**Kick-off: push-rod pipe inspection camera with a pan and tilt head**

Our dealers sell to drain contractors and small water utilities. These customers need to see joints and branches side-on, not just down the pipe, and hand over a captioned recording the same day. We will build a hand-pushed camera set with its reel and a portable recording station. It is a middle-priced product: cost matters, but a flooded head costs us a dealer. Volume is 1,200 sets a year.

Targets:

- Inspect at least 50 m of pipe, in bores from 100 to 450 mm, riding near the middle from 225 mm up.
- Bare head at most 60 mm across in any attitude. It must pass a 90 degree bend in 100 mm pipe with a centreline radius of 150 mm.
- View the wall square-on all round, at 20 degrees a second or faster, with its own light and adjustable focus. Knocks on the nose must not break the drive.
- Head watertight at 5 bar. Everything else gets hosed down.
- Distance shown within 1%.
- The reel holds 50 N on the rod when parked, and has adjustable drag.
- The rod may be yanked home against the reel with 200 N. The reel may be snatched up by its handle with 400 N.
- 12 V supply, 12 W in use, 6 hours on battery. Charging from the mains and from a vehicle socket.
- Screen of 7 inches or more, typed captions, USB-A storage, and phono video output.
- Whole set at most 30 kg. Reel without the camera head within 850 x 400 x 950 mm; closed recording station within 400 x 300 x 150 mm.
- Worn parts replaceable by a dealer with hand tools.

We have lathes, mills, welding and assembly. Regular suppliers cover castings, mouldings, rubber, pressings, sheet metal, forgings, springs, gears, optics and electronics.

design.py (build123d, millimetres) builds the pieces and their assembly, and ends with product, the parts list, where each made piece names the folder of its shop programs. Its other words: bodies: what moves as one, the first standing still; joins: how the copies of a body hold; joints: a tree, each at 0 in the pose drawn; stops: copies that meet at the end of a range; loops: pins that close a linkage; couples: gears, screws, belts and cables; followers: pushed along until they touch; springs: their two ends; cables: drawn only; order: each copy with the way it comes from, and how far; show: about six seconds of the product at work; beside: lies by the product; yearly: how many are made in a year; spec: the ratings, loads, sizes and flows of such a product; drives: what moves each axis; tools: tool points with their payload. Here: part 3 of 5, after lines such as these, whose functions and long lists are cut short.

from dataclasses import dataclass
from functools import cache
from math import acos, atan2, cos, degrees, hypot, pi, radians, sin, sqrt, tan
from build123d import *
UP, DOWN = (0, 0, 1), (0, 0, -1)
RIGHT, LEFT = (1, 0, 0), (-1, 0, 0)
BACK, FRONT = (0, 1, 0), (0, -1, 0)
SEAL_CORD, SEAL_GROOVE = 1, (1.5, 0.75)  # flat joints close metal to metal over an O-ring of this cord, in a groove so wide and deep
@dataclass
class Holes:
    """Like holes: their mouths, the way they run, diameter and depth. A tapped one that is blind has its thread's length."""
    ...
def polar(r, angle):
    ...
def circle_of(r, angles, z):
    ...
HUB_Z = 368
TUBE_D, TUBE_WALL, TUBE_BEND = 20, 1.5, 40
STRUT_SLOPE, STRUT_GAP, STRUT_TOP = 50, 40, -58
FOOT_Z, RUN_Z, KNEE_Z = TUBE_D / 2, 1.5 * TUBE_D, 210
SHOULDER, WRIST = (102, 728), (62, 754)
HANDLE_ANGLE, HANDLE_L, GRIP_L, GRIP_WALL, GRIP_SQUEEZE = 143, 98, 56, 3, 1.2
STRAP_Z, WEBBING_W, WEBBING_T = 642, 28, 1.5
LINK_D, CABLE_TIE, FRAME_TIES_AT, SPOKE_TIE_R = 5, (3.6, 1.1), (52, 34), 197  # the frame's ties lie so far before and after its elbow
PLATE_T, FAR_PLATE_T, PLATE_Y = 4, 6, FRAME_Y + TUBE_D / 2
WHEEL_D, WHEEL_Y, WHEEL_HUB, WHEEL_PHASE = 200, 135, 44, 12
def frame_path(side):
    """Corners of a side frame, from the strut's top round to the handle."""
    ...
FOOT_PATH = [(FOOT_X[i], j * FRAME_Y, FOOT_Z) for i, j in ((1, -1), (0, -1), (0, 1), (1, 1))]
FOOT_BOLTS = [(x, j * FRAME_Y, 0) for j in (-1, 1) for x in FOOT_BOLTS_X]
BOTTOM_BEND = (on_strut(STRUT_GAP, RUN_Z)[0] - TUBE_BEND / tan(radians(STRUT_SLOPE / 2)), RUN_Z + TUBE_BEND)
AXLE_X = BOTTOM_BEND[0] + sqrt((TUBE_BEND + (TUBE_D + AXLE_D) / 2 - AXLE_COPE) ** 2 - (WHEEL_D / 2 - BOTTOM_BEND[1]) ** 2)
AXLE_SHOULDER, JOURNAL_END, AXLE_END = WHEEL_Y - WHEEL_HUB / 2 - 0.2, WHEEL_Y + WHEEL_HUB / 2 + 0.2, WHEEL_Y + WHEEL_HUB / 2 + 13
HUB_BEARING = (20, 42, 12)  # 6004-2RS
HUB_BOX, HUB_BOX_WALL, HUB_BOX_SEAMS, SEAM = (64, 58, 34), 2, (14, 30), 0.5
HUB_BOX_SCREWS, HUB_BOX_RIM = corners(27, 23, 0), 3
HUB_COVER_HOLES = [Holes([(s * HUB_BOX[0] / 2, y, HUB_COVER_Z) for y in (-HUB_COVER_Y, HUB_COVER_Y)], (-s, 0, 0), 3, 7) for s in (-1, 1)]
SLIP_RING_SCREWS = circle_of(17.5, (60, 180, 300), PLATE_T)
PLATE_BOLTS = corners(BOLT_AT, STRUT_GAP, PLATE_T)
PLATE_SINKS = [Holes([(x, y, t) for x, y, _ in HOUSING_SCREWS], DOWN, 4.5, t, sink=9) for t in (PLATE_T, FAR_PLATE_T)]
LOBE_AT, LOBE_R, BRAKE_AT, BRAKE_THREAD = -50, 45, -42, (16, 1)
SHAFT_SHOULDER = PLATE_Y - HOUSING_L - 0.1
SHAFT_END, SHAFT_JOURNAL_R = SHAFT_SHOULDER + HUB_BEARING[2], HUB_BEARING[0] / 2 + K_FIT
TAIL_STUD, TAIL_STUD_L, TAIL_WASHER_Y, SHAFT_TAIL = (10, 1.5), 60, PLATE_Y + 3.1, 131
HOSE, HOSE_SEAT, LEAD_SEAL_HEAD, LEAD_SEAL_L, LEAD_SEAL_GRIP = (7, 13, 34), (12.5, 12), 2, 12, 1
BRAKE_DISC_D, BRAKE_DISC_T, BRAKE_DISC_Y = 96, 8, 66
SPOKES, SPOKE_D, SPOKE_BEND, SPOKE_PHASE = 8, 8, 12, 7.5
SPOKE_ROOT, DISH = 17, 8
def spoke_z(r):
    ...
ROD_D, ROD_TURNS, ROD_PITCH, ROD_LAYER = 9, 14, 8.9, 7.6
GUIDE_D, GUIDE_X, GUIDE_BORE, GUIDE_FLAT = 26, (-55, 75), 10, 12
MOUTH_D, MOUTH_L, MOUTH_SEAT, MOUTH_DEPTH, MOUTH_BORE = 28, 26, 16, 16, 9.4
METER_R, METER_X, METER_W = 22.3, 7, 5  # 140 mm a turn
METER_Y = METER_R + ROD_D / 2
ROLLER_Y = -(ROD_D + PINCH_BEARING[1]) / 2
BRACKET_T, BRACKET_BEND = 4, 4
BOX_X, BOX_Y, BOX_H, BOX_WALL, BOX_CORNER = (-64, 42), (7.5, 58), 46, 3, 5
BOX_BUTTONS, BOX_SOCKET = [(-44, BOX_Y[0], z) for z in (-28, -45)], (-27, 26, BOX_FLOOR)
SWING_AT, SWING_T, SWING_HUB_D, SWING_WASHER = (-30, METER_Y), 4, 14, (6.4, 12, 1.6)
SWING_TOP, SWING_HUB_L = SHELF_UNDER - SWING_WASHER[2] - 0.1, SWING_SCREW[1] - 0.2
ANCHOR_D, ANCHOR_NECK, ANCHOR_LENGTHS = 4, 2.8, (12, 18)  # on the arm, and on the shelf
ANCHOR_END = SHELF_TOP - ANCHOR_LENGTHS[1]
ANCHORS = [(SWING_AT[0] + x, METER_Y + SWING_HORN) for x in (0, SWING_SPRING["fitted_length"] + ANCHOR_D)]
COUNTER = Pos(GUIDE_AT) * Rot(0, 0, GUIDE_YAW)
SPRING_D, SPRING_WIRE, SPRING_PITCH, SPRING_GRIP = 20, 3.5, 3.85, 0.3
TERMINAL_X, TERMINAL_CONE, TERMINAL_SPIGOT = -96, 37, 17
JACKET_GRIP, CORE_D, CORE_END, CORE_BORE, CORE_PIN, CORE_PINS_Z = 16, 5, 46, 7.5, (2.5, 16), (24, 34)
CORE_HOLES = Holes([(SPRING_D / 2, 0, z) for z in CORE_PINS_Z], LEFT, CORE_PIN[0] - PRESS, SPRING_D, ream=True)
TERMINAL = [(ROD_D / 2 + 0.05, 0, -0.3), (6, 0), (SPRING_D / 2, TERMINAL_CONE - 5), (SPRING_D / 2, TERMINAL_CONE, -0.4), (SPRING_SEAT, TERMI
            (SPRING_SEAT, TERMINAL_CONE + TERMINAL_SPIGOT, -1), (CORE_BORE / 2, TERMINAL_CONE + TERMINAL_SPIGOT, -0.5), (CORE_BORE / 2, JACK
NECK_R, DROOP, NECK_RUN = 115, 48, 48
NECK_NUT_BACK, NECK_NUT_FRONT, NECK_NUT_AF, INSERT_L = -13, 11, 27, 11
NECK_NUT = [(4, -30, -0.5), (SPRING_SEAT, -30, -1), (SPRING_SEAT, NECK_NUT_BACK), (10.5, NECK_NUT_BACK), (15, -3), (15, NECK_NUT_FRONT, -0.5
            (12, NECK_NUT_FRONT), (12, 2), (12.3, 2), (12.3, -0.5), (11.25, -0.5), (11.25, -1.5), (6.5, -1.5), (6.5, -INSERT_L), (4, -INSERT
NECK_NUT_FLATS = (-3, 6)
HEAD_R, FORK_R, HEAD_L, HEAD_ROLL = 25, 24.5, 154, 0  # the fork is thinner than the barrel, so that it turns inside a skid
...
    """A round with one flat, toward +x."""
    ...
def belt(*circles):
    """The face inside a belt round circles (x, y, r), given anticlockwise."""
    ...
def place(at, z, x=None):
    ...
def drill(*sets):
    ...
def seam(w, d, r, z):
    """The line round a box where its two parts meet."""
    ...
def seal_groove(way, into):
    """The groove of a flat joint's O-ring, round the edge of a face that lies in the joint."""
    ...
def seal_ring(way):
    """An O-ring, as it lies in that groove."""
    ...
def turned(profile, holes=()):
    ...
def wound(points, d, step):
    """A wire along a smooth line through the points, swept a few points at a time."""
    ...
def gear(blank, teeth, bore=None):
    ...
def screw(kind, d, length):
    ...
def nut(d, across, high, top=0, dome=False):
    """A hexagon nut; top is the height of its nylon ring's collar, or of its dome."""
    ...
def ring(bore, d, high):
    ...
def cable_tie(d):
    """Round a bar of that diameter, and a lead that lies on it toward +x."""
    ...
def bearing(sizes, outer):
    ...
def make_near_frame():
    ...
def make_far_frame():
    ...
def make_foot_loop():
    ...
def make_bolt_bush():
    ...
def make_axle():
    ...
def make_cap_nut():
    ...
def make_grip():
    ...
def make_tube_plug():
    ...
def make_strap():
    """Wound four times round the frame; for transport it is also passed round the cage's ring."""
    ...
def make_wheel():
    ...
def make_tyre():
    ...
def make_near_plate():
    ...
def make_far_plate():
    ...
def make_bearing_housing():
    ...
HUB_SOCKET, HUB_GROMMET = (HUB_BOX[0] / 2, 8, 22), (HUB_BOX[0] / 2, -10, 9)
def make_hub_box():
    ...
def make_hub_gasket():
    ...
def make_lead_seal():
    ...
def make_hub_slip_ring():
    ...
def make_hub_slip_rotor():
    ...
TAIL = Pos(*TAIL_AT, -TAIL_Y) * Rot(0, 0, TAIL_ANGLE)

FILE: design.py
# ================================================================ neck
def make_termination():
    return turned(TERMINAL, [CORE_HOLES])


def make_rod_end():
    """In the termination's axes."""
    back = TERMINAL_X - GUIDE_X[1] - MOUTH_L
    return turned([(0, back), (ROD_D / 2, back), (ROD_D / 2, JACKET_GRIP), (CORE_D / 2, JACKET_GRIP), (CORE_D / 2, CORE_END, -0.5), (0, CORE_END)], [CORE_HOLES])


NECK_L = TERMINAL_SPIGOT + radians(DROOP) * NECK_R + NECK_RUN
NECK_HINGE = 0.4 * NECK_L


def on_neck(s):
    """The place s along the spring, in the counter's axes: z along the neck, y toward the cage."""
    bend = min(max(s - TERMINAL_SPIGOT, 0), radians(DROOP) * NECK_R)
    a = bend / NECK_R
    way = Vector(-cos(a), 0, -sin(a))
    at = Vector(TERMINAL_X - TERMINAL_CONE - TERMINAL_SPIGOT - NECK_R * sin(a), 0, NECK_R * (cos(a) - 1)) + way * (s - TERMINAL_SPIGOT - bend)
    return Plane(origin=at, x_dir=Vector(BACK).cross(way), z_dir=way)


def make_neck_spring():
    length = NECK_L - SPRING_WIRE
    count = 8 * round(length / SPRING_PITCH)
    return wound([on_neck(SPRING_WIRE / 2 + length * k / count).from_local_coords(polar((SPRING_D - SPRING_WIRE) / 2, 45 * k)) for k in range(count + 1)], SPRING_WIRE, 8)


def make_neck_nut():
    with BuildPart() as piece:
        revolve(half(NECK_NUT), Axis.Z)
        with Locations([(s * (NECK_NUT_AF / 2 + 2), 0, (NECK_NUT_BACK + NECK_NUT_FLATS[1]) / 2) for s in (-1, 1)]):
            Box(4, 2 * HEAD_R, NECK_NUT_FLATS[1] - NECK_NUT_BACK, mode=Mode.SUBTRACT)
    return piece.part


# the head is screwed on, so its five sprung pins run on five rings
CONTACT_PITCH, CONTACT_GAP, INSERT_SEAT_Z = 1.35, 0.4, -1.5
CONTACTS = [polar(CONTACT_PITCH * k, 144 * k) for k in range(5)]


def make_pin_insert():
    """Its skirt lines the cap's bore for the wires. The pins are drawn as pressed in by the rings."""
    with BuildPart() as piece:
        revolve(half([(0, 0), (6.95, 0), (6.95, 12, -0.4), (5.45, 12), (5.45, CAP_FLOOR), (4.7, CAP_FLOOR, 0.5), (4.7, 12), (0, 12)]), Axis.Z)
        extrude([disc(0.9, p) for p in CONTACTS], -CONTACT_GAP - 0.03)
    return piece.part


def make_socket_insert():
    """Its flange is the inner wall of the tail seal's groove."""
    face, webs = -CONTACT_GAP, [CONTACT_PITCH * (k + 0.5) for k in (3, 2, 1, 0)]
    rings = [p for r in webs for p in ((r + 0.15, face), (r + 0.15, face - 0.1), (r - 0.15, face - 0.1), (r - 0.15, face))]
    return turned([(0, -INSERT_L), (6.45, -INSERT_L, -0.4), (6.45, INSERT_SEAT_Z), (8.4, INSERT_SEAT_Z), (8.4, face), *rings, (0, face)])


# ================================================================ head
def make_rear_cap():
    return turned(REAR_CAP, CAP_HOLES)


def make_lock_ring():
    return turned(LOCK_RING, LOCK_RING_HOLES)

def make_barrel():
    return turned(BARREL, BARREL_HOLES)


def make_pan_seal():
    return turned(PAN_SEAL)


def thrust_washer_face():
    return disc(THRUST_WASHER[1]) - disc(THRUST_WASHER[0])


def make_thrust_washer():
    with BuildPart() as piece:
        extrude(thrust_washer_face(), THRUST_WASHER[2])
    return piece.part


def make_pan_gear():
    """Its torque passes by friction: it is the pan clutch's disc."""
    return gear(PAN_GEAR, PAN_TEETH)


# the pinions slide on their D shafts, so that nothing is pressed through the gearboxes; the flat drives, and retaining compound keeps them there
PINION_BORE, STOP_DISC_BORE = (MOTOR_SHAFT[0] + 0.04, MOTOR_SHAFT[1] + 0.02), (TRUNNION_D + 0.03, WIRE_FLAT + 0.03)


def make_pinion():
    return gear(PINION, PINION_TEETH, d_shape(*PINION_BORE))


def make_tilt_pinion():
    return gear(TILT_PINION, TILT_PINION_TEETH, d_shape(*PINION_BORE))


def make_tilt_gear():
    """Its torque passes by friction: it is the tilt clutch's disc."""
    return gear(TILT_GEAR, TILT_TEETH)


def tilt_washer_face():
    return disc(TILT_SPRING[1]) - d_shape(TILT_THREAD[0] + 0.1, TILT_FLAT + 0.05)


def make_tilt_washer():
    with BuildPart() as piece:
        extrude(tilt_washer_face(), TILT_WASHER_T)
    return piece.part


def make_idler():
    return gear(IDLER, IDLER_TEETH)


def motor_room():
    width, start, r = MOTOR_ROOM
    return panel(width, 20, r, (0, start + 10))


def pinion_room():
    return panel(PINION_ROOM_D, 30, PINION_ROOM_D / 2, (0, PAN_CENTRES), PAN_MOTOR_Z + MOTOR_WALL)


def make_motor_carrier():
    with BuildPart() as piece:
        revolve(half(CARRIER), Axis.Z)
        extrude(Pos(0, 0, CARRIER_Z) * motor_room(), PAN_MOTOR_Z - CARRIER_Z, mode=Mode.SUBTRACT)
        extrude(pinion_room(), 10, mode=Mode.SUBTRACT)
        drill(*CARRIER_BACK_HOLES, *CARRIER_FRONT_HOLES)
    return piece.part


def make_gearmotor():
    x, y, length = MOTOR_SIZE
    with BuildPart() as piece:
        extrude(panel(x, y, 0.8), -9)
        extrude(disc(y, z=-9) & panel(x, y + 1, z=-9), 9 - length)
        extrude(disc(4), 0.7)
        drill(Holes([(0, 0, 0.7)], DOWN, 3.05, 5), Holes([(0, v, 0) for v in MOTOR_SCREWS_Y], DOWN, 1.6, 2.6))
    return piece.part


def make_gearmotor_shaft():
    with BuildPart() as piece:
        extrude(disc(MOTOR_SHAFT[0], z=-4.2), 4.2 + MOTOR_WALL)
        extrude(Pos(0, 0, MOTOR_WALL) * d_shape(*MOTOR_SHAFT), GEAR_W + 0.5)
    return piece.part


def make_pan_slip_ring():
    return turned([(0, SLIP_Z), (SLIP_D / 2, SLIP_Z, -0.8), (SLIP_D / 2, CARRIER_FLOOR, -0.4), (2.05, CARRIER_FLOOR), (2.05, SLIP_Z + 2), (0, SLIP_Z + 2)])


def make_pan_slip_rotor():
    return turned([(0, SLIP_Z + 2.1), (2, SLIP_Z + 2.1), (2, CARRIER_FLOOR + 0.1), (SPINDLE_BORE / 2 - 0.03, CARRIER_FLOOR + 0.1), (SPINDLE_BORE / 2 - 0.03, SLIP_END, -0.4), (0, SLIP_END)])


def make_board_post():
    with BuildPart() as piece:
        extrude(hexagon(4.5), -POST_L)
        revolve(half([(0, 0), (1.25, 0), (1.25, 5, -0.3), (0, 5)]), Axis.Z)
        drill(Holes([(0, 0, -POST_L)], UP, 2.5, 7))
    return piece.part


def head_board_face():
    width, start = BOARD_NOTCH
    return disc(HEAD_BOARD_D) - [disc(2.7, p[:2]) for p in POSTS] - panel(width, 20, 2, (0, start + 10))


def make_head_board():
    with BuildPart() as piece:
        extrude(head_board_face(), BOARD_T)
    return piece.part


def round_gears(radii):
    """An outline on the cheek, round the motor and round the tilt axis: y across, z along."""
    return belt((0, TILT_MOTOR_Z, radii[0]), (0, TILT_Z, radii[1]))


def make_fork():
    foot = SLOT_Z - (HEAD_R - SLOT_BEVEL_Y) / tan(radians(SLOT_BEVEL_ANGLE))
    with BuildPart() as piece:
        revolve(half(FORK), Axis.Z)
        extrude(panel(2 * CHEEK_X, 4 * FORK_R), 2 * HEAD_L, mode=Mode.INTERSECT)
        extrude(panel(2 * SLOT_X, 4 * FORK_R, z=SLOT_Z), HEAD_L, mode=Mode.SUBTRACT)
        extrude(Plane.YZ.offset(-CHEEK_X) * disc(MOTOR_BORE, (0, TILT_MOTOR_Z)), 2 * CHEEK_X - MOTOR_WALL, mode=Mode.SUBTRACT)
        for side in (1, -1):
            extrude(Plane.YZ * outline([(side * SLOT_BEVEL_Y, SLOT_Z), (side * HEAD_R, foot), (side * HEAD_R, SLOT_Z)]), SLOT_X, both=True, mode=Mode.SUBTRACT)
            seal_groove(Plane.YZ.offset(side * CHEEK_X) * round_gears(CHEEK_GROOVE_R), (-side, 0, 0))
            drill(*[Holes([(side * CHEEK_X, 0, TILT_Z)], (-side, 0, 0), d, deep) for d, deep in TRUNNION_SEATS], *cheek_holes(side))
    return piece.part


def cover_face():
    r = sqrt(FORK_R ** 2 - (CHEEK_X + COVER_RIM) ** 2)
    return outline([(-r, FORK_Z), (r, FORK_Z), (r, TILT_Z), -r, (0, TILT_Z + r), -r, (-r, TILT_Z)])


def cover_domes():
    """The way for the camera's lead, and the room for the clutch's nut."""
    return [round_gears((WIRE_WAY_W / 2, WIRE_WAY_W / 2)), disc(NUT_ROOM_D, (0, TILT_Z))]


def make_cheek_cover():
    with BuildPart() as piece:
        revolve(half([(0, FORK_Z), (FORK_R, FORK_Z), (FORK_R, TILT_Z), -FORK_R, (0, TILT_Z + FORK_R)]), Axis.Z)
        extrude(Plane.YZ.offset(CHEEK_X) * cover_face(), FORK_R, mode=Mode.INTERSECT)
        extrude(Plane.YZ * round_gears(GEAR_ROOM_R), COVER_ROOM_X, mode=Mode.SUBTRACT)
        for dome in cover_domes():
            extrude(Plane.YZ * dome, COVER_DOME_X, mode=Mode.SUBTRACT)
        drill(Holes(COVER_HOLES[0].at, RIGHT, COVER_SPOT_D, 5), *COVER_HOLES)
    return piece.part


def make_cheek_gasket():
    return seal_ring(round_gears(CHEEK_GROOVE_R))


def make_tilt_bush():
    return turned(TILT_BUSH)


def trunnion_flats(flat, start):
    """Cuts the two flats of the head, and one on the stub."""
    extrude(panel(-2 * LEDGE_Z - 0.06, 2 * TRUNNION_HEAD_D), 2 * TRUNNION_END, mode=Mode.INTERSECT)
    extrude(panel(2, TRUNNION_D, at=(flat + 1, 0), z=start), 5, mode=Mode.SUBTRACT)


def make_trunnion():
    with BuildPart() as piece:
        revolve(half(TRUNNION), Axis.Z)
        trunnion_flats(TILT_FLAT, TILT_WASHER_X - 0.2)
    return piece.part


def make_wire_trunnion():
    with BuildPart() as piece:
        revolve(half(WIRE_TRUNNION), Axis.Z)
        trunnion_flats(WIRE_FLAT, TRUNNION_SHOULDER)
        extrude(panel(TRUNNION_HEAD_D / 2, WIRE_SLOT[0], at=(-TRUNNION_HEAD_D / 4, 0)), WIRE_SLOT[1], mode=Mode.SUBTRACT)
    return piece.part


def make_fork_plug():
    length, width, high = FORK_PLUG
    with BuildPart() as piece:
        extrude(panel(length, width, 0.3), high)
        extrude(panel(0.3, width, z=high), -0.4, mode=Mode.SUBTRACT)
    return piece.part


def stop_cut():
    """The stop pin's way round the disc."""
    far, a = 2 * STOP_CUT_R + 2, 180 - STOP_LOBE
    return outline([polar(STOP_CUT_R, a), STOP_CUT_R, (STOP_CUT_R, 0), STOP_CUT_R, polar(STOP_CUT_R, -a), polar(far, -a), -far, (far, 0), -far, polar(far, a)])


def make_stop_disc():
    with BuildPart() as piece:
        revolve(half(STOP_DISC), Axis.Z)
        extrude(stop_cut(), GEAR_W, mode=Mode.SUBTRACT)
        extrude(d_shape(*STOP_DISC_BORE), 2 * GEAR_W, both=True, mode=Mode.SUBTRACT)
        drill(*STOP_DISC_HOLES)
    return piece.part


def make_hall_switch():
    with BuildPart() as piece:
        extrude(panel(*HALL[:2], 0.3), HALL[2])
    return piece.part


def camera_rooms():
    """Outline and floor: down to the ledges, to the sensor board, and under it."""
    return [(panel(*CAVITY), LEDGE_Z), (panel(LEDGE_W, *CAVITY[1:]), CAVITY_Z), (panel(LEDGE_W, PIT[0], CAVITY[2]), PIT[1])]


def camera_seal_way():
    w, d, r = CAVITY
    return panel(w + 2 * SEAL_WAY, d + 2 * SEAL_WAY, r + SEAL_WAY)


def make_camera_back():
    wall, taper = CAVITY[0] / 2, (LEAD_IN_D - TRUNNION_D) / 2 / tan(radians(LEAD_IN_ANGLE))
    with BuildPart() as piece:
        revolve(half(CAMERA_BACK), Axis.Z)
        Box(2 * BALL_X, 4 * BALL_R, 4 * BALL_R, mode=Mode.INTERSECT)
        for room, floor in camera_rooms():
            extrude(Pos(0, 0, floor) * room, BALL_R, mode=Mode.SUBTRACT)
        seal_groove(Pos(0, 0, SPLIT_Z) * camera_seal_way(), DOWN)
        drill(*CAMERA_BACK_HOLES, BACK_DOWEL_HOLES, TRUNNION_HOLES)
        for side in (1, -1):
            revolve(outline([(side * x, y) for x, y in ((wall, 0), (wall, LEAD_IN_D / 2), (wall + taper, TRUNNION_D / 2), (wall + taper, 0))]), Axis.X, mode=Mode.SUBTRACT)
    return piece.part


def make_camera_front():
    with BuildPart() as piece:
        revolve(half(CAMERA_FRONT), Axis.Z)
        Box(2 * BALL_X, 4 * BALL_R, 4 * BALL_R, mode=Mode.INTERSECT)
        r, width = WINDOW_GROOVE
        extrude(disc(2 * r + width, z=WINDOW_SEAT_Z) - disc(2 * r - width, z=WINDOW_SEAT_Z), 1, mode=Mode.SUBTRACT)
        extrude([panel(SHELL_SPOT_D, 3 * SHELL_SPOT_D, SHELL_SPOT_D / 2, (x, y + y / abs(y) * SHELL_SPOT_D), SHELL_SEAT_Z) for x, y in SHELL_SCREWS], BALL_R, mode=Mode.SUBTRACT)
        drill(*CAMERA_FRONT_HOLES, FRONT_DOWEL_HOLES)
    return piece.part


def make_camera_gasket():
    return seal_ring(camera_seal_way())


def make_bezel():
    with BuildPart() as piece:
        revolve(half(BEZEL), Axis.Z)
        extrude(panel(2 * SNOUT_R, BEZEL_SLOT[0], z=NOSE_Z), -BEZEL_SLOT[1], mode=Mode.SUBTRACT)
    return piece.part


def led_board_face():
    return disc(LED_BOARD[0]) - disc(LED_BOARD[1])


def make_led_board():
    with BuildPart() as piece:
        extrude(led_board_face(), LED_BOARD[2])
    return piece.part


def make_sensor_board():
    with BuildPart() as piece:
        extrude(panel(18, HOLDER_SIZE[1], 3) - [disc(2.2, p) for p in HOLDER_SCREWS], SENSOR_T)
        extrude(panel(8, 8, z=SENSOR_T), 1)
        extrude(panel(11, 11), -1.5)
    return piece.part


def make_lens_holder():
    with BuildPart() as piece:
        extrude(panel(*HOLDER_SIZE, z=HOLDER_Z), HOLDER_TOP - HOLDER_Z)
        drill(*HOLDER_HOLES)
    return piece.part


def lens_arm_face():
    return belt((0, 0, (LENS_SLIDE_D - LENS_PLAY) / 2), (*FOCUS_PIN_AT, FOCUS_PIN[0]), (*FOCUS_AT, LENS_ARM_W / 2))


def make_lens_carrier():
    with BuildPart() as piece:
        extrude(disc(LENS_SLIDE_D - LENS_PLAY, z=LENS_FOOT_Z), LENS_ARM_Z[0] - LENS_FOOT_Z)
        extrude(Pos(0, 0, LENS_ARM_Z[0]) * lens_arm_face(), LENS_ARM_Z[1] - LENS_ARM_Z[0])
        drill(*LENS_CARRIER_HOLES)
    return piece.part


def make_lens():
    return turned([(0, -2), (6, -2, -0.3), (6, LENS_ARM_Z[1]), (7, LENS_ARM_Z[1]), (7, 12.5, -0.5), (4, 12.5), (4, 18.4), (3.2, 18.4), -7, (0, 19.2)])


def make_focus_motor():
    return turned([(0, HOLDER_Z), (3, HOLDER_Z), (3, HOLDER_TOP - 0.2), (0.8, HOLDER_TOP - 0.2), (0.8, -4), (0, -4)])


def make_collar():
    return turned(COLLAR, COLLAR_HOLES)


def make_collar_insert():
    flange, t = INSERT_FLANGE
    return turned([(2, 0), (flange / 2, 0), (flange / 2, t), (INSERT_D / 2, t), (INSERT_D / 2, t + INSERT_BODY_L, -0.3), (2, t + INSERT_BODY_L)])


LOOP_PLACE = place((0, 0, (LOOP_LEGS[0][1] + LOOP_LEGS[1][1]) / 2), (0, LOOP_LEGS[0][1] - LOOP_LEGS[1][1], LOOP_LEGS[1][0] - LOOP_LEGS[0][0]), RIGHT)


def loop_blank(foot):
    """In its own plane: the legs point to -x, and end at foot."""
    knee = LOOP_REACH - LOOP_BEND
    with BuildPart() as piece:
        with BuildLine() as path:
            Line((foot, -LOOP_BEND), (knee, -LOOP_BEND))
            CenterArc((knee, 0), LOOP_BEND, -90, 180)
            Line((knee, LOOP_BEND), (foot, LOOP_BEND))
        sweep(Plane.YZ.offset(foot) * disc(LOOP_D, (-LOOP_BEND, 0)), path.wire())
    return piece.part


def make_centring_loop():
    """Each leg passes the collar's wall, and is melted to a head on the floor of a groove. A worn loop is cut off and pushed out."""
    bore, floor = (LOOP_PLACE.inverse() * disc(2 * r) for r in (COLLAR_CLEAR_R, COLLAR_GROOVE_R))
    with BuildPart() as piece:
        extrude([Plane.YZ * disc(LOOP_HEAD_D, (s * LOOP_BEND, 0)) for s in (-1, 1)], COLLAR_R)
        extrude(floor, HEAD_L, mode=Mode.INTERSECT)
        add(loop_blank(HEAD_R / 2))
        extrude(bore, HEAD_L, mode=Mode.SUBTRACT)
    return piece.part


# ================================================================ recorder case
def case_section(inset, z):
    return panel(CASE_W - 2 * inset, CASE_D - 2 * inset, CASE_CORNER - inset / 2, z=z)


def across(points, x0, x1):
    """A prism along x, from corners (y, z)."""
    extrude(Plane.YZ.offset(x0) * outline(points), x1 - x0)


def along_x(d, at, x0, x1, mode=Mode.ADD):
    extrude(Plane.YZ.offset(x0) * disc(d, at), x1 - x0, mode=mode)


def make_case_base():
    front, hinge = -CASE_D / 2, (HINGE_Y, RIM_Z)
    c, s = polar(1, LID_OPEN)
    stop = [(HINGE_Y + (CASE_D / 2 - HINGE_Y) * c + h * s, RIM_Z - (CASE_D / 2 - HINGE_Y) * s + h * c) for h in (RIM_H, 4)]
    with BuildPart() as piece:
        loft([case_section(8, 0), case_section(4, RIM_Z - RIM_H)])
        fillet(piece.faces().sort_by(Axis.Z)[0].edges(), 6)
        extrude(case_section(0, RIM_Z - RIM_H), RIM_H)
        extrude(panel(CASE_W + 8, 60, 3, (0, -55), RIM_Z - RIM_H), RIM_H - 1)
        for side in (-1, 1):
            for x in (LATCH_X - LATCH_W / 2 - 2.3, LATCH_X + LATCH_W / 2 + 2.3):
                across([(front + 12, 6), (front - 8, 12), (front - 15, 50), (front - 15, 66), (front - 4, RIM_Z - 1), (front + 12, RIM_Z - 1)], side * x - 2, side * x + 2)
            along_x(4, LATCH_AT, side * LATCH_X - LATCH_W / 2 - 1, side * LATCH_X + LATCH_W / 2 + 1)
            across([(front + 10, 49), (HANDLE_AT[0] - 6, 49, 5), (HANDLE_AT[0] - 6, 63, 4), (front, RIM_Z - RIM_H + 1), (front + 10, RIM_Z - RIM_H + 1)], side * HANDLE_X - 9, side * HANDLE_X + 9)
            along_x(5, HANDLE_AT, side * HANDLE_X - 17, side * HANDLE_X + 17)
            across([(front - 10, RIM_Z - 5, 3), (front + 2, RIM_Z - 5), (front + 2, RIM_Z), (front - 10, RIM_Z)], side * 124 - 4, side * 124 + 4)
            for a, b in zip(HINGE_X, HINGE_X[1:]):
                x0, x1 = sorted((side * (a + 2.3), side * (b - 2.3)))
                across([(-front - 5, RIM_Z - 20), (HINGE_Y + 10, RIM_Z - 6), *stop, (HINGE_Y - 5, RIM_Z + 5, 3), (HINGE_Y - 5, RIM_Z - 1), (-front - 5, RIM_Z - 1)], x0, x1)
            along_x(4, hinge, *sorted((side * (HINGE_X[0] + 3), side * (HINGE_X[-1] - 3))))
        extrude(Plane.XZ.offset(-front - 7) * disc(22, (0, 60)), 9)
        loft([case_section(8 + CASE_WALL, CASE_WALL), case_section(4 + CASE_WALL, RIM_Z - RIM_H), case_section(4 + CASE_WALL, RIM_Z)], ruled=True, mode=Mode.SUBTRACT)
        for x, y, z in CASE_POSTS:
            extrude(disc(10, (x, y), z), CASE_WALL - z - 0.5)
        extrude([disc(12, p, 1) for p in CHASSIS_SCREWS], CHASSIS_Z - 1)
        drill(Holes(CASE_POSTS, DOWN, 3, 8), Holes([(*p, CHASSIS_Z) for p in CHASSIS_SCREWS], DOWN, 3, 5.5))
    return piece.part


def lid_seal_face():
    """Along the middle of the lid's rim."""
    way = case_section((4 + CASE_WALL) / 2, RIM_Z).outer_wire()
    outer, inner = (Face(way.offset_2d(s * LID_SEAL[0] / 2)) for s in (1, -1))
    return outer - inner


def make_case_lid():
    front, lug = -CASE_D / 2, LATCH_AT[1] + LATCH_REACH - 0.2
    with BuildPart() as piece:
        loft([case_section(4, RIM_Z + RIM_H), case_section(6, LID_TOP)])
        fillet(piece.faces().sort_by(Axis.Z)[-1].edges(), 6)
        extrude(case_section(0, RIM_Z), RIM_H)
        for side in (-1, 1):
            across([(front + 8, RIM_Z + 6), (front - 1, RIM_Z + 6), (front - 4, lug - 4), (front - 4, lug), (front + 8, lug)], side * LATCH_X - LATCH_W / 2, side * LATCH_X + LATCH_W / 2)
            for x in (LATCH_X - LATCH_W / 2 - 2.3, LATCH_X + LATCH_W / 2 + 2.3):
                across([(front + 8, RIM_Z + 1), (front - 14, RIM_Z + 1), (front - 14, lug), (front + 8, LID_TOP - 6)], side * x - 1.5, side * x + 1.5)
            extrude(panel(14, 14, 4, (side * 124, front - 3), RIM_Z) - disc(5, (side * 124, front - 5), RIM_Z), 5)
            for x in HINGE_X[1:3]:
                across([(-front - 5, RIM_Z + 1), (HINGE_Y - 5, RIM_Z + 1), (HINGE_Y - 5, RIM_Z - 5, 4), (HINGE_Y + 5, RIM_Z - 5, 4.9), (HINGE_Y + 5, RIM_Z + 5, 4), (-front - 5, RIM_Z + 20)], side * x - 2, side * x + 2)
        along_x(4.2, (HINGE_Y, RIM_Z), -CASE_W / 2, CASE_W / 2, Mode.SUBTRACT)
        loft([case_section(4 + CASE_WALL, RIM_Z), case_section(4 + CASE_WALL, RIM_Z + RIM_H), case_section(7 + CASE_WALL, LID_TOP - CASE_WALL)], ruled=True, mode=Mode.SUBTRACT)
        extrude([disc(9, p, LID_PANEL_Z + PANEL_T) for p in LID_SCREWS], LID_TOP - LID_PANEL_Z - PANEL_T - 1)
        drill(Holes([(*p, LID_PANEL_Z + PANEL_T) for p in LID_SCREWS], UP, 3, 8))
        extrude(lid_seal_face(), LID_SEAL[1], dir=UP, mode=Mode.SUBTRACT)
    return piece.part


def make_lid_seal():
    with BuildPart() as piece:
        extrude(lid_seal_face(), LID_SEAL[1], dir=UP)
    return piece.part


def make_case_latch():
    tip = -LATCH_REACH
    with BuildPart() as piece:
        across([(5, 5, 4.9), (-5, 5, 4.9), (-5, -6), (0, -12), (0, tip), (-8, tip), (-8, tip - 4), (5, tip - 7, 3)], -LATCH_W / 2, LATCH_W / 2)
        for z in (-20, -30):
            along_x(5, (0, z), -LATCH_W / 2 + 3, LATCH_W / 2 - 3)
        along_x(4.2, (0, 0), -LATCH_W, LATCH_W, Mode.SUBTRACT)
    return piece.part


def make_case_handle():
    """Hanging from its pins."""
    x = HANDLE_X
    side = [(x + 17, 6, 3), (x + 17, -26, 10), (x - 8, -54, 12)]
    inner = [(x - 17, -36, 6), (x - 17, 6, 3), (x - 9.3, 6), (x - 9.3, -11), (x + 9.3, -11), (x + 9.3, 6)]
    flip = lambda points: [(-p[0], *p[1:]) for p in points[::-1]]
    with BuildPart() as piece:
        extrude(half(side + flip(side) + flip(inner) + inner), 6, both=True)
        for k in range(-2, 3):
            extrude(Plane.XZ * disc(17, (k * 16, -43)), 6, both=True)
        along_x(5.2, (0, 0), -x - 20, x + 20, Mode.SUBTRACT)
    return piece.part


def control_panel_face():
    return panel(*PANEL_SIZE) - [disc(d, p) for d, places in PANEL_ROUNDS for p in places] - [panel(w, d, 0.5, (x, y)) for x, y, w, d in PANEL_WINDOWS]


def make_control_panel():
    with BuildPart() as piece:
        extrude(control_panel_face(), PANEL_T)
    return piece.part


def recess_mouth(more=0, z=0):
    return panel(2 * (RECESS_X + more), RECESS_Y[1] - RECESS_Y[0] + 2 * more, 2 + more, (0, sum(RECESS_Y) / 2), z)


def recess_floor(more=0, z=0):
    x, y0, y1 = RECESS_FLOOR
    return panel(2 * (x + more), y1 - y0 + 2 * more, 2 + more, (0, (y0 + y1) / 2), z)


def lid_panel_face():
    x, y, length, width = JOYSTICK_ROOM
    rounds = [(3.4, LID_SCREWS), (SPEAKER_D, SPEAKERS), (9, [LID_GROMMET]), (3, SURROUND_STUDS)]
    return panel(*LID_PANEL_SIZE) - recess_mouth() - panel(width, length, width / 2, (x, y)) - [disc(d, p) for d, places in rounds for p in places]


def make_lid_panel():
    with BuildPart() as piece:
        extrude(lid_panel_face(), PANEL_T)
    return piece.part


SURROUND_Z = LID_PANEL_Z + PANEL_T


def surround_room():
    with BuildPart() as room:
        loft([recess_mouth(0, SURROUND_Z), recess_floor(0, RECESS_Z)])
        fillet(room.faces().sort_by(Axis.Z)[-1].edges(), 0.8)
    return room.part

def surround_windows():
    return [panel(*SCREEN, 1, (0, SCREEN_Y), RECESS_Z), *[panel(12, 5, 2.5, (x, MENU_Y), RECESS_Z) for x in MENU_KEYS], disc(3, (MENU_KEYS[-1] + 17, MENU_Y), RECESS_Z)]


def make_screen_surround():
    with BuildPart() as piece:
        loft([recess_mouth(SURROUND_WALL + 0.7, SURROUND_Z), recess_floor(SURROUND_WALL, RECESS_Z + SURROUND_WALL)])
        with BuildSketch(Plane.XY.offset(SURROUND_Z)):
            add(recess_mouth(SURROUND_FLANGE))
            with Locations(SURROUND_STUDS):
                RectangleRounded(14, 14, 3)
                Circle(1.7, mode=Mode.SUBTRACT)
        extrude(amount=SURROUND_WALL)
        add(surround_room(), mode=Mode.SUBTRACT)
        extrude(surround_windows(), SURROUND_WALL, mode=Mode.SUBTRACT)
    return piece.part


def make_monitor():
    """The display with its driver board and menu keys; its face is at z = 0."""
    with BuildPart() as piece:
        extrude(panel(180, 146, 1, (0, 4)), 5.5)
        extrude(panel(100, 60, 2, z=5.5), 5)
        extrude([panel(11.4, 4.4, 2.2, (x, MENU_Y)) for x in MENU_KEYS], -3)
    return piece.part


def make_speaker():
    with BuildPart() as piece:
        revolve(half([(0, -2), (14.5, -2, 1.2), (14.5, 0), (SPEAKER_D / 2 - 0.05, 0), (SPEAKER_D / 2 - 0.05, 8), (7, 12), (7, 15), (0, 15)]), Axis.Z)
        drill(Holes([(0, 0, -2), *circle_of(4, range(0, 360, 60), -2), *circle_of(8, range(15, 360, 30), -2)], UP, 2, 1.5))
    return piece.part


ARROW_KEYS = [(12, 0), (13, 0), (14, 0), (13, 1)]  # half as high as the rest
KEY_LAYOUT = [[1, 1, 1, 1, 5, 1.25, 1.25], [2.25, *[1] * 10, 2.25], [1.75, *[1] * 11, 1.75], [1.5, *[1] * 13], [*[1] * 13, 1.5], [14.5 / 14] * 14]


def make_keyboard():
    """Its frame's top is at z = 0."""
    with BuildPart() as piece:
        middle = (KEYS_SIZE[0] / 2, KEYS_SIZE[1] / 2)
        extrude(panel(KEYS_SIZE[0] + 3, KEYS_SIZE[1] + 10, 2, middle), -KEYBOARD_T)
        extrude(panel(*KEYS_SIZE, 1, middle), 1.5)
    return piece.part


def make_keys():
    keys = []
    for row, widths in enumerate(KEY_LAYOUT):
        high = KEY_PITCH[1] if row < KEY_ROWS else 12
        keys += [panel(w * KEY_PITCH[0] - 2.6, high - 2.6, 1.2, ((sum(widths[:k]) + w / 2) * KEY_PITCH[0], row * KEY_PITCH[1] + high / 2)) for k, w in enumerate(widths)]
    keys += [panel(KEY_PITCH[0] - 2.6, KEY_PITCH[1] / 2 - 2, 1.2, (x * KEY_PITCH[0], (y + 0.5) * KEY_PITCH[1] / 2)) for x, y in ARROW_KEYS]
    with BuildPart() as piece:
        extrude(keys, 3.5)
        extrude(panel(KEYS_SIZE[0] - 4, KEYS_SIZE[1] - 4, 1, (KEYS_SIZE[0] / 2, KEYS_SIZE[1] / 2)), 0.3)
    return piece.part


def tray_face():
    middle = (sum(TRAY_X) / 2, sum(TRAY_Y) / 2)
    return panel(TRAY_X[1] - TRAY_X[0], TRAY_Y[1] - TRAY_Y[0], 4, middle) - [disc(TRAY_SPACER_D, p) for p in TRAY_SCREWS] - panel(24, 16, 5, KEYBOARD_LEAD)


def make_keyboard_tray():
    t, r = PANEL_T, TRAY_BEND
    with BuildPart() as piece:
        extrude(tray_face(), t)
        for y, s in zip(TRAY_Y, (-1, 1)):
            flange = [(-1, t), (r + t, t, r + t), (r + t, t - TRAY_DEPTH), (r, t - TRAY_DEPTH), (r, 0, r), (-1, 0)]
            across([(y + s * u, *rest) for u, *rest in flange], *TRAY_FLANGE_X)
    return piece.part


def panel_part(d, below, above):
    """A round fitting whose flange lies on the panel, with a threaded neck of d through it."""
    return turned([(0, -below), (d / 2 - 1, -below), (d / 2 - 1, -8), (d / 2, -8), (d / 2, 0), *above])


def make_push_button():
    return panel_part(7, 16, [(5.5, 0), (5.5, 2), (4.5, 2), (4.5, 7.5, 2.5), (0, 7.5)])


def make_selector():
    with BuildPart() as piece:
        add(panel_part(7, 18, [(8, 0), (8, 2.5), (6.5, 4), (6, 15, 1), (0, 15)]))
        extrude([disc(1.6, polar(6.7, a), 5) for a in range(0, 360, 30)], 10, mode=Mode.SUBTRACT)
    return piece.part


def make_phono_socket():
    return panel_part(7, 14, [(5.5, 0), (5.5, 1.5), (4.15, 1.5), (4.15, 12, -0.4), (1.6, 12), (1.6, 3), (0, 3)])


def make_sound_socket():
    return panel_part(7, 16, [(4.5, 0), (4.5, 2, -0.4), (1.75, 2), (1.75, -7), (0, -7)])


def make_video_socket():
    return panel_part(7, 14, [(6, 0), (6, 2), (4.8, 2), (4.8, 10), (6, 10), (6, 14, -0.5), (3.5, 14), (3.5, 5), (0, 5)])


def make_charge_jack():
    return turned([(0, -13), (3.25, -13), (3.25, -8), (4, -8), (4, 0), (5, 0), (5, 2), (2.85, 2), (2.85, -7), (0, -7)])


@cache
def round_socket(d):
    return panel_part(d, 13, [(d / 2 + 1.5, 0), (d / 2 + 1.5, 2), (d / 2, 2), (d / 2, 7), (d / 2 - 1.5, 7), (d / 2 - 1.5, 0.5), (0, 0.5)])


@cache
def round_plug(d, angled):
    """It screws on the socket of that size; the lead leaves along +z, or along +x if it is angled."""
    r, elbow = d / 2, 1.5 * d
    with BuildPart() as piece:
        revolve(half([(r, 2.2), (r + 1.5, 2.2), (r + 1.5, 10), (r, 10), *([(r, elbow + r, 3), (0, elbow + r)] if angled else [(r, 14), (r + 1, 15), (r + 0.5, 30), (4, 34), (3.5, 44), (0, 44)]),
                      (0, 1), (r - 1.6, 1), (r - 1.6, 7), (r, 7)]), Axis.Z)
        if angled:
            revolve(Pos(0, 0, elbow) * outline([(0, 0), (0, r - 1.2), (1.7 * d, r - 1.2), (1.9 * d, 4), (2.6 * d, 3.4), (2.6 * d, 0)]), Axis((0, 0, elbow), RIGHT))
    return piece.part


def make_grommet():
    return turned([(2.1, -3.5), (5.5, -3.5), (5.5, -2), (4.5, -2), (4.5, 0), (6, 0), (6, 1.5, 1), (2.1, 1.5)])


def make_lead_bush():
    r, bore = LEAD_BUSH_D / 2, LEAD_BUSH_BORE / 2
    with BuildPart() as piece:
        revolve(half([(bore, -6, 0.4), (r - 0.4, -6), (r + 0.4, -PANEL_T - 0.05), (r - 0.05, -PANEL_T - 0.05), (r - 0.05, 0), (r + 1, 0), (r + 1, 1.6, 0.8), (bore, 1.6, 1.2)]), Axis.Z)
        with BuildSketch():
            with PolarLocations(r, 6):
                Rectangle(r, 1.2)
        extrude(amount=-6, mode=Mode.SUBTRACT)
    return piece.part


def make_lead_clip():
    w, d, high = LEAD_CLIP
    with BuildPart() as piece:
        extrude(panel(w, d, 2), 1.5)
        across([(-high / 2, 0), (high / 2, 0), (high / 2, high, 3), (-high / 2, high, 3)], -w / 4, w / 4)
        along_x(LID_LEAD_D, (0, high / 2), -w / 2, w / 2, Mode.SUBTRACT)
        extrude(panel(w, 1.5, z=high / 2), high, mode=Mode.SUBTRACT)
    return piece.part


def make_lamp():
    with BuildPart() as piece:
        revolve(half([(0, 0), (1.9, 0), (1.9, 1), (1.5, 1), (1.5, 5.16, 1.49), (0, 5.16)]), Axis.Z)
        extrude([panel(0.5, 0.5, 0, (x, 0)) for x in (-1.25, 1.25)], -4)
    return piece.part


def make_power_switch():
    with BuildPart() as piece:
        extrude(panel(21, 15), 2)
        extrude(panel(19, 12.7), -11)
        extrude(half([(-8.3, 2), (8.3, 2), (8.3, 5), (0, 3), (-8.3, 3)]), 5, both=True)
        extrude(half([(-9, -6), (9, -6), (10, -PANEL_T - 0.05), (-10, -PANEL_T - 0.05)]), 3, both=True)
    return piece.part


def make_port_module():
    """Two USB-A sockets and a card slot on one board; its face lies under the panel."""
    with BuildPart() as piece:
        extrude(panel(26, 2 * PORT_STUDS[1] + 8, 2), -12)
        extrude([*[panel(14, 6.5, 0.6, (0, y)) for y in USB_Y], panel(20.5, 5, 0.6, (0, CARD_Y))], PANEL_T + 0.5)
        extrude([*[panel(12.5, 5.1, 0, (0, y), PANEL_T + 0.5) for y in USB_Y], panel(15, 1.4, 0, (0, CARD_Y), PANEL_T + 0.5)], -9, mode=Mode.SUBTRACT)
        drill(Holes([(0, y, 0) for y in PORT_STUDS], DOWN, 3, 8))
    return piece.part


def make_joystick():
    """Its face lies under the panel."""
    with BuildPart() as piece:
        extrude(panel(41, 41, 3), -26)
        revolve(half([(0, 0), (12, 0), (12, 5), -14, (4, 14), (3, 22), (6, 30), (6.5, 38, 4), (0, 38)]), Axis.Z)
        drill(Holes([(x - JOYSTICK[0], y - JOYSTICK[1], 0) for x, y in JOYSTICK_SCREWS], DOWN, 3, 8))
    return piece.part


def chassis_face():
    return panel(*CHASSIS_SIZE, CHASSIS_AT) - [disc(3.4, p) for p in CHASSIS_SCREWS] - [disc(4.2, p) for p in STANDOFFS + STRAP_SCREWS]


def make_chassis():
    with BuildPart() as piece:
        extrude(chassis_face(), PANEL_T)
    return piece.part


def make_battery():
    with BuildPart() as piece:
        extrude(Plane.YZ * panel(BATTERY[1], BATTERY[2], 9, (0, BATTERY[2] / 2)), BATTERY[0] / 2, both=True)
        fillet(piece.faces().filter_by(Axis.X).edges(), 2)
    return piece.part


def make_battery_pad():
    with BuildPart() as piece:
        extrude(panel(*BATTERY_PAD[:2]), BATTERY_PAD[2])
    return piece.part


def make_battery_strap():
    x, z, t, r = STRAP_X, STRAP_H, STRAP_T, STRAP_BEND
    side = [(x, z, r), (x, 0, r + t), (x + t + STRAP_FOOT, 0), (x + t + STRAP_FOOT, t), (x + t, t, r), (x + t, z + t, r + t)]
    with BuildPart() as piece:
        extrude(half(side + [(-p[0], *p[1:]) for p in side[::-1]]), STRAP_W / 2, both=True)
        drill(Holes([(p[0] - BATTERY_AT[0], 0, 0) for p in STRAP_SCREWS], UP, 3.4, t))
    return piece.part


def main_board_face():
    return panel(*MAIN_BOARD) - [disc(3.2, p) for p in MAIN_BOARD_HOLES]


def make_main_board():
    with BuildPart() as piece:
        extrude(main_board_face(), BOARD_T)
    return piece.part


def make_recorder():
    with BuildPart() as piece:
        extrude(panel(*RECORDER, 2) - [disc(3.2, p) for p in RECORDER_HOLES], BOARD_T)
        extrude([panel(22, 22, 0, (-8, -4), BOARD_T), panel(56, 6, 0, (0, 20), BOARD_T), panel(14, 10, 0, (22, -4), BOARD_T)], 6)
    return piece.part


# ================================================================ skids
def make_skid_sleeve():
    dimples = [Holes([(*polar(SLEEVE_D / 2, a), z) for z in DIMPLES_Z], (*polar(-1, a), 0), *DIMPLE) for a in WING_SCREWS]
    return turned(SLEEVE, SLEEVE_HOLES + dimples)


def make_end_ring():
    return turned(END_RING)


def make_skid_lug():
    with BuildPart() as piece:
        extrude(outline(LUG), LUG_T)
        drill(*LUG_HOLES)
    return piece.part


def slider_face():
    with BuildSketch() as face:
        Circle(SLIDER_D / 2)
        for a in ARM_TURNS:
            add(Rot(0, 0, a) * panel(PIVOT_R + 7, LUG_T, 1, ((PIVOT_R + 7) / 2, STAGGER)))
        fillet([v for v in face.vertices() if abs(hypot(v.X, v.Y) - SLIDER_D / 2) < 0.01 and abs((degrees(atan2(v.Y, v.X)) + 60) % 120 - 60) > 2], 1.6)
    return face.face()


def make_skid_slider():
    with BuildPart() as piece:
        extrude(slider_face(), SLIDER_W / 2, both=True)
        Hole(SLIDER_BORE / 2)
        drill(*SLIDER_HOLES)
    return piece.part


JOG_RUN = JOG / tan(radians(JOG_ANGLE))
STRIP_HOLES = (0, ARM_CROSS, ARM_SPACER, ARM_L)


def make_arm_strip():
    t, r, end, shift = STRIP_T, STRIP_BEND, STRIP_W / 2, STRIP_T * tan(radians(JOG_ANGLE / 2))
    side = [(-end, 0), (JOG_AT, 0, r + t), (JOG_AT + JOG_RUN, JOG, r), (ARM_L + end, JOG), (ARM_L + end, JOG + t),
            (JOG_AT + JOG_RUN - shift, JOG + t, r + t), (JOG_AT - shift, t, r), (-end, t)]
    with BuildPart() as piece:
        extrude(half(side), end, both=True)
        extrude(panel(ARM_L + STRIP_W, STRIP_W, end, (ARM_L / 2, 0)), JOG + t, mode=Mode.INTERSECT)
        drill(Holes([(x, 0, 0) for x in STRIP_HOLES], UP, PIN_HOLE, JOG + t))
    return piece.part


def make_skid_roller():
    return turned(SKID_ROLLER)


def make_roller_bush():
    return turned(BUSH)


def make_arm_spacer():
    return turned(spacer(ARM_GAP))


def make_cross_spacer():
    return turned(spacer(CROSS_GAP))


def make_sleeve_clip():
    with BuildPart() as piece:
        revolve(half([(CLIP_GROOVE / 2, 0), (30, 0), (30, 1), (CLIP_GROOVE / 2, 1)]), Axis.Z, 340)
    return piece.part


def lobes_face():
    with BuildSketch() as face:
        Circle(SMALL_SKID_R - SKID_LOBE_R)
        with PolarLocations(SMALL_SKID_R - SKID_LOBE_R + 0.5, LOBES):
            Circle(SKID_LOBE_R)
        fillet([v for v in face.vertices() if hypot(v.X, v.Y) < SMALL_SKID_R - 2], FLUTE_R)
    return face.face()


def make_small_skid():
    with BuildPart() as piece:
        revolve(half(SMALL_SKID), Axis.Z)
        extrude(disc(3 * SMALL_SKID_R) - lobes_face(), FLUTE_L, mode=Mode.SUBTRACT)
        extrude(panel(SMALL_SKID_SLOT, SMALL_SKID_R, at=(0, SMALL_SKID_R / 2)), 3 * SMALL_SKID_R, mode=Mode.SUBTRACT)
        drill(*SMALL_SKID_HOLES)
    return piece.part


# ================================================================ leads
def make_tie(kind):
    _, width, d, layers, band, *_ = HANKS[kind]
    across_flats, high = 0.75 * (width - d) + d, layers * d + 1
    with BuildPart() as piece:
        with BuildSketch(Plane.YZ):
            with Locations((0, TIE_T + high / 2)):
                RectangleRounded(across_flats + 2 * TIE_T, high + 2 * TIE_T, d / 2 + TIE_T)
                RectangleRounded(across_flats, high, d / 2, mode=Mode.SUBTRACT)
        extrude(amount=band / 2, both=True)
    return piece.part


def make_adapter():
    w, d, high = ADAPTER
    with BuildPart() as piece:
        extrude(panel(w, d, 5), high)
        fillet(piece.faces().sort_by(Axis.Z)[-1].edges(), 3)
        extrude(panel(w - 24, d - 12, 2, z=high), -0.5, mode=Mode.SUBTRACT)
        seam(w, d, 5, high / 2)
        along_x(10, (0, high / 2), w / 2, w / 2 + 10)
        extrude(Plane.YZ.offset(-w / 2) * panel(22, 13, 5, (0, high / 2)), -18)
    return piece.part


def make_car_plug():
    return turned([(0, 0), (2.5, 0, 2), (2.5, 5), (6, 5), (11, 9), (11, 20), (8, 24), (8, 34), (6, 36), (6, 44), (4, 46), (0, 46)])


def make_dc_plug():
    return turned([(0, 0), (2.75, 0, -0.3), (2.75, 10), (5, 10, 1), (5, 26), (2.5, 34), (0, 34)])


def make_mains_plug():
    with BuildPart() as piece:
        loft([panel(14, 30, 6), panel(14, 28, 6, z=14), panel(9, 9, 4, z=30)], ruled=True)
        extrude([panel(6.3, 1.5, 0, (0, y)) for y in (-6.35, 6.35)], -16)
    return piece.part


# ================================================================ where things stand
WORLD, FLIP = Location(), Rot(180, 0, 0)
STRUT_WAY = (polar(1, STRUT_SLOPE)[0], 0, -polar(1, STRUT_SLOPE)[1])
REEL = place((0, 0, HUB_Z), FRONT, RIGHT)
CAGE = REEL * Rot(0, 0, SPOKE_PHASE)
LEAD_SPOKE = CAGE * Rot(0, 0, -360 / SPOKES)
ROD_TAIL = REEL * TAIL
NEAR, FAR = PLATES = [place((0, s * PLATE_Y, HUB_Z), (0, s, 0), STRUT_WAY) for s in (-1, 1)]
AXLE_PLACE = place((AXLE_X, 0, WHEEL_D / 2), BACK, (BOTTOM_BEND[0] - AXLE_X, 0, BOTTOM_BEND[1] - WHEEL_D / 2))
WHEELS = [place((AXLE_X, s * WHEEL_Y, WHEEL_D / 2), (0, s, 0), RIGHT) * Rot(0, 0, WHEEL_PHASE) for s in (-1, 1)]
HANDLE_WAY = Vector(polar(1, HANDLE_ANGLE)[0], 0, polar(1, HANDLE_ANGLE)[1])
GRIP = place(Vector(WRIST[0], 0, WRIST[1]) + HANDLE_WAY * (HANDLE_L - GRIP_L), HANDLE_WAY, Vector(BACK).cross(HANDLE_WAY))
ELBOW, LEG = Vector(frame_path(-1)[5]), Vector(frame_path(-1)[6]) - Vector(frame_path(-1)[5])
STRAP = place(ELBOW + LEG * ((STRAP_Z - ELBOW.Z) / LEG.Z), LEG, Vector(BACK).cross(LEG))
FRAME_TIES = [place(ELBOW + Vector(STRUT_WAY) * FRAME_TIES_AT[0], -Vector(STRUT_WAY), BACK) * Rot(0, 0, 75), place(ELBOW + LEG.normalized() * FRAME_TIES_AT[1], LEG, BACK)]
SPOKE_TIE = LEAD_SPOKE * Pos(SPOKE_TIE_R, 0, spoke_z(SPOKE_TIE_R)) * Rot(0, 90 + DISH, 0) * Rot(0, 0, 145)
PLUGS = [place(frame_path(s)[0], -Vector(STRUT_WAY)) for s in (-1, 1)] + [place(FOOT_PATH[k], RIGHT) for k in (0, -1)]
FOOT_BOLT_Z = FOOT_Z + sqrt((TUBE_D / 2 - TUBE_WALL) ** 2 - 5 ** 2) - 0.02
HUB_BOX_AT = NEAR * Pos(0, 0, PLATE_T)
HUB_PLUG = HUB_BOX_AT * place(HUB_SOCKET, RIGHT, FRONT)
BRAKE = FAR * Pos(BRAKE_AT, 0, BRAKE_DISC_Y + BRAKE_DISC_T - PLATE_Y)
SHAFT_NUT = FAR * Pos(0, 0, TAIL_WASHER_Y - PLATE_Y)
METER = COUNTER * Pos(METER_X, METER_Y, 0)
SWING, ENCODER_AT = COUNTER * Pos(*SWING_AT, SWING_TOP), METER * Pos(0, 0, SWING_TOP - SWING_T)
SWING_SPRING_AT = COUNTER * place((ANCHORS[0][0] + ANCHOR_D / 2, ANCHORS[0][1], ANCHOR_END + 2.5), RIGHT)
PINCH = COUNTER * Pos(METER_X, ROLLER_Y, 0)
COUNTER_PLUG = COUNTER * place(BOX_SOCKET, DOWN, RIGHT)
COUNTER_BUTTONS = [COUNTER * place(p, FRONT, UP) for p in BOX_BUTTONS]
MOUTHS = [COUNTER * place((x, 0, 0), way) for x, way in zip(GUIDE_X, (LEFT, RIGHT))]
TERMINATION = COUNTER * place((TERMINAL_X, 0, 0), LEFT, UP)
HEAD = COUNTER * Location(on_neck(NECK_L)) * Pos(0, 0, -NECK_NUT_BACK) * Rot(0, 0, HEAD_ROLL)
CAMERA = HEAD * Pos(0, 0, TILT_Z)
DRIVEN, WIRED = CHEEKS = [CAMERA * place((0, 0, 0), way, UP) for way in (RIGHT, LEFT)]
PAN_MOTOR = HEAD * Pos(0, PAN_CENTRES, PAN_MOTOR_Z) * Rot(0, 0, 90)
TILT_MOTOR = DRIVEN * Pos(TILT_MOTOR_Z - TILT_Z, 0, CHEEK_X - MOTOR_WALL)
MOTORS = [PAN_MOTOR, TILT_MOTOR]
MOTOR_SHAFTS = [PAN_MOTOR * Rot(0, 0, 180 / PINION_TEETH), TILT_MOTOR]
IDLER_PINS = [DRIVEN * Pos(z - TILT_Z, 0, 0) for z in IDLERS_Z]
CLUTCH = HEAD * Rot(0, 0, 315)
COLLAR_AT = HEAD * Rot(0, 0, COLLAR_ROLL)
COLLAR_SEATS = [COLLAR_AT * Rot(0, 0, a) * place((0, 0, SKID_GROOVE_Z), RIGHT) for a in COLLAR_SCREWS]
LOOPS = [COLLAR_AT * Rot(0, 0, a) * LOOP_PLACE for a in LOOP_ANGLES]
CASE = Pos(CASE_AT) * Rot(0, 0, CASE_YAW)
LID = CASE * Pos(0, HINGE_Y, RIM_Z) * Rot(-LID_OPEN, 0, 0) * Pos(0, -HINGE_Y, -RIM_Z)
PANEL, UNDER_PANEL, TRAY = (CASE * Pos(0, 0, z) for z in (PANEL_Z, PANEL_Z - PANEL_T, TRAY_Z))
CHASSIS, BOARDS = CASE * Pos(0, 0, CHASSIS_Z + PANEL_T), CASE * Pos(0, 0, CHASSIS_Z + STANDOFF_L)
LATCHES = [CASE * Pos(s * LATCH_X, *LATCH_AT) for s in (-1, 1)]
CAMERA_PLUG = PANEL * Pos(CAMERA_SOCKET) * Rot(0, 0, 180)
SMALL_FITTINGS = PANEL_ROUNDS[0][1]
SKID = place((*SKID_AT, SKID_Z), (*polar(1, SKID_HEADING), 0), UP)
SCISSORS = [SKID * Rot(0, 0, a) for a in ARM_TURNS]
# three arms swing on the sleeve's lugs, and three on the slider's
ARMS = [at * place((PIVOT_R, -s * STAGGER, s * PIVOT_Z), (0, -s, 0), (sin(radians(ARM_ANGLE)), 0, -s * cos(radians(ARM_ANGLE)))) for s in (1, -1) for at in SCISSORS]
SLIDER = SKID * Pos(0, 0, -PIVOT_Z)
ARM_OUT = ARM_GAP / 2 + STRIP_T
SMALL_SKID_PLACE = Pos(SMALL_SKID_AT) * Rot(0, 0, 8)
HANK_AT = {kind: Pos(*at, 0) * Rot(0, 0, turn) for kind, (*_, at, turn) in HANKS.items()}
ADAPTER_PLACE = Pos(*ADAPTER_AT, 0) * Rot(0, 0, CASE_YAW)


def lying(at, height, heading):
    return place((*at, height), (*polar(1, heading), 0), DOWN)


CAR_PLUG, MAINS_PLUG = lying(CAR_PLUG_AT, 11, CASE_YAW), lying(MAINS_PLUG_AT, 7, 90 + CASE_YAW)
DC_PLUGS = [lying(at, 5, heading) for at, heading in zip(DC_PLUGS_AT, (160, -40))]
SPARE_PLUGS = [lying(at, 7.5, heading) for at, heading in zip(SPARE_PLUGS_AT, (160, 180 + CASE_YAW))]


def copies(piece, places):
    return [at * piece for at in places]


def each(frame, points, turn=WORLD):
    return [frame * Pos(p) * turn for p in points]


if __name__ == "__main__":
    assembly = Compound(children=[
        make_foot_loop(),  # Foot loop-1
        make_near_frame(),  # Near frame-1
        make_far_frame(),  # Far frame-1
        *copies(screw("ISO4762", 6, 30), each(Pos(0, 0, FOOT_BOLT_Z), FOOT_BOLTS, FLIP)),  # Foot bolt
        *copies(nut(6, 10, 4.8, 7.2, True), each(Pos(0, 0, 2 * TUBE_D), FOOT_BOLTS)),  # Dome nut
        *copies(make_bolt_bush(), [at * Pos(x, y, -TUBE_D) for at in PLATES for x, y, _ in PLATE_BOLTS] + each(Pos(0, 0, 2 * TUBE_D), FOOT_BOLTS, FLIP)),  # Bolt bush
        *copies(make_tube_plug(), PLUGS),  # Tube plug
        GRIP * make_grip(),  # Grip-1
        STRAP * make_strap(),  # Transport strap-1
        FRAME_TIES[0] * cable_tie(TUBE_D),  # Lead tie-1
        FRAME_TIES[1] * cable_tie(TUBE_D),  # Lead tie-2
        AXLE_PLACE * make_axle(),  # Axle-1
        *copies(make_wheel(), WHEELS),  # Wheel
        *copies(make_tyre(), WHEELS),  # Tyre
        *copies(make_cap_nut(), [at * Pos(0, 0, JOURNAL_END - WHEEL_Y) for at in WHEELS]),  # Cap nut
        NEAR * make_near_plate(),  # Near plate-1
        FAR * make_far_plate(),  # Far plate-1

        *copies(screw("ISO7380", 6, 40), each(NEAR, PLATE_BOLTS[:2])),  # Counter bolt
        *copies(screw("ISO7380", 6, 35), each(NEAR, PLATE_BOLTS[2:]) + each(FAR * Pos(0, 0, FAR_PLATE_T - PLATE_T), PLATE_BOLTS)),  # Plate bolt
        *copies(nut(6, 10, 5.2, 1.8), [at * Pos(x, y, -TUBE_D - BRACKET_T * (at is NEAR and y > 0) * (1 + (x < 0))) * FLIP for at in PLATES for x, y, _ in PLATE_BOLTS]),  # Plate nut
        *copies(make_bearing_housing(), PLATES),  # Bearing housing
        *copies(screw("ISO10642", 4, 12), [at * Pos(p) for at, sinks in zip(PLATES, PLATE_SINKS) for p in sinks.at]),  # Housing screw
        *copies(bearing(HUB_BEARING, True), [at * Pos(0, 0, SHAFT_SHOULDER - PLATE_Y) for at in PLATES]),  # Hub bearing outer
        *copies(bearing(HUB_BEARING, False), [at * Pos(0, 0, SHAFT_SHOULDER - PLATE_Y) for at in PLATES]),  # Hub bearing inner
        NEAR * Pos(0, 0, PLATE_T) * make_hub_slip_ring(),  # Hub slip ring-1
        NEAR * Pos(0, 0, PLATE_T) * make_hub_slip_rotor(),  # Hub slip rotor-1
        REEL * Pos(0, 0, SHAFT_END - HOSE_SEAT[1]) * make_lead_seal(),  # Lead seal-1
        REEL * Pos(0, 0, SHAFT_END - HOSE_SEAT[1] + LEAD_SEAL_HEAD) * ring(*HOSE),  # Slip ring coupling-1
        *copies(screw("ISO7045", 3, 6), each(NEAR * Pos(0, 0, 2.4), SLIP_RING_SCREWS)),  # Slip ring screw
        HUB_BOX_AT * make_hub_box(),  # Hub box-1
        HUB_BOX_AT * Pos(0, 0, SEAL_GROOVE[1] / 2) * make_hub_gasket(),  # Hub gasket-1
        *copies(screw("ISO7045", 3, 6), [HUB_BOX_AT * place(p, -Vector(holes.along)) for holes in HUB_COVER_HOLES for p in holes.at]),  # Hub cover screw
        *copies(screw("ISO7045", 3, 12), each(NEAR, HUB_BOX_SCREWS, FLIP)),  # Hub box screw
        *copies(round_socket(12), [HUB_PLUG, COUNTER_PLUG]),  # Counter socket
        *copies(nut(12, 15, 2.5), [HUB_PLUG * Pos(0, 0, -HUB_BOX_WALL) * FLIP, COUNTER_PLUG * Pos(0, 0, -BOX_WALL) * FLIP]),  # Socket nut
        HUB_PLUG * round_plug(12, True),  # Hub plug-1
        COUNTER_PLUG * round_plug(12, False),  # Counter plug-1
        *copies(make_grommet(), [HUB_BOX_AT * place(HUB_GROMMET, RIGHT), LID * Pos(*LID_GROMMET, LID_PANEL_Z) * FLIP]),  # Grommet
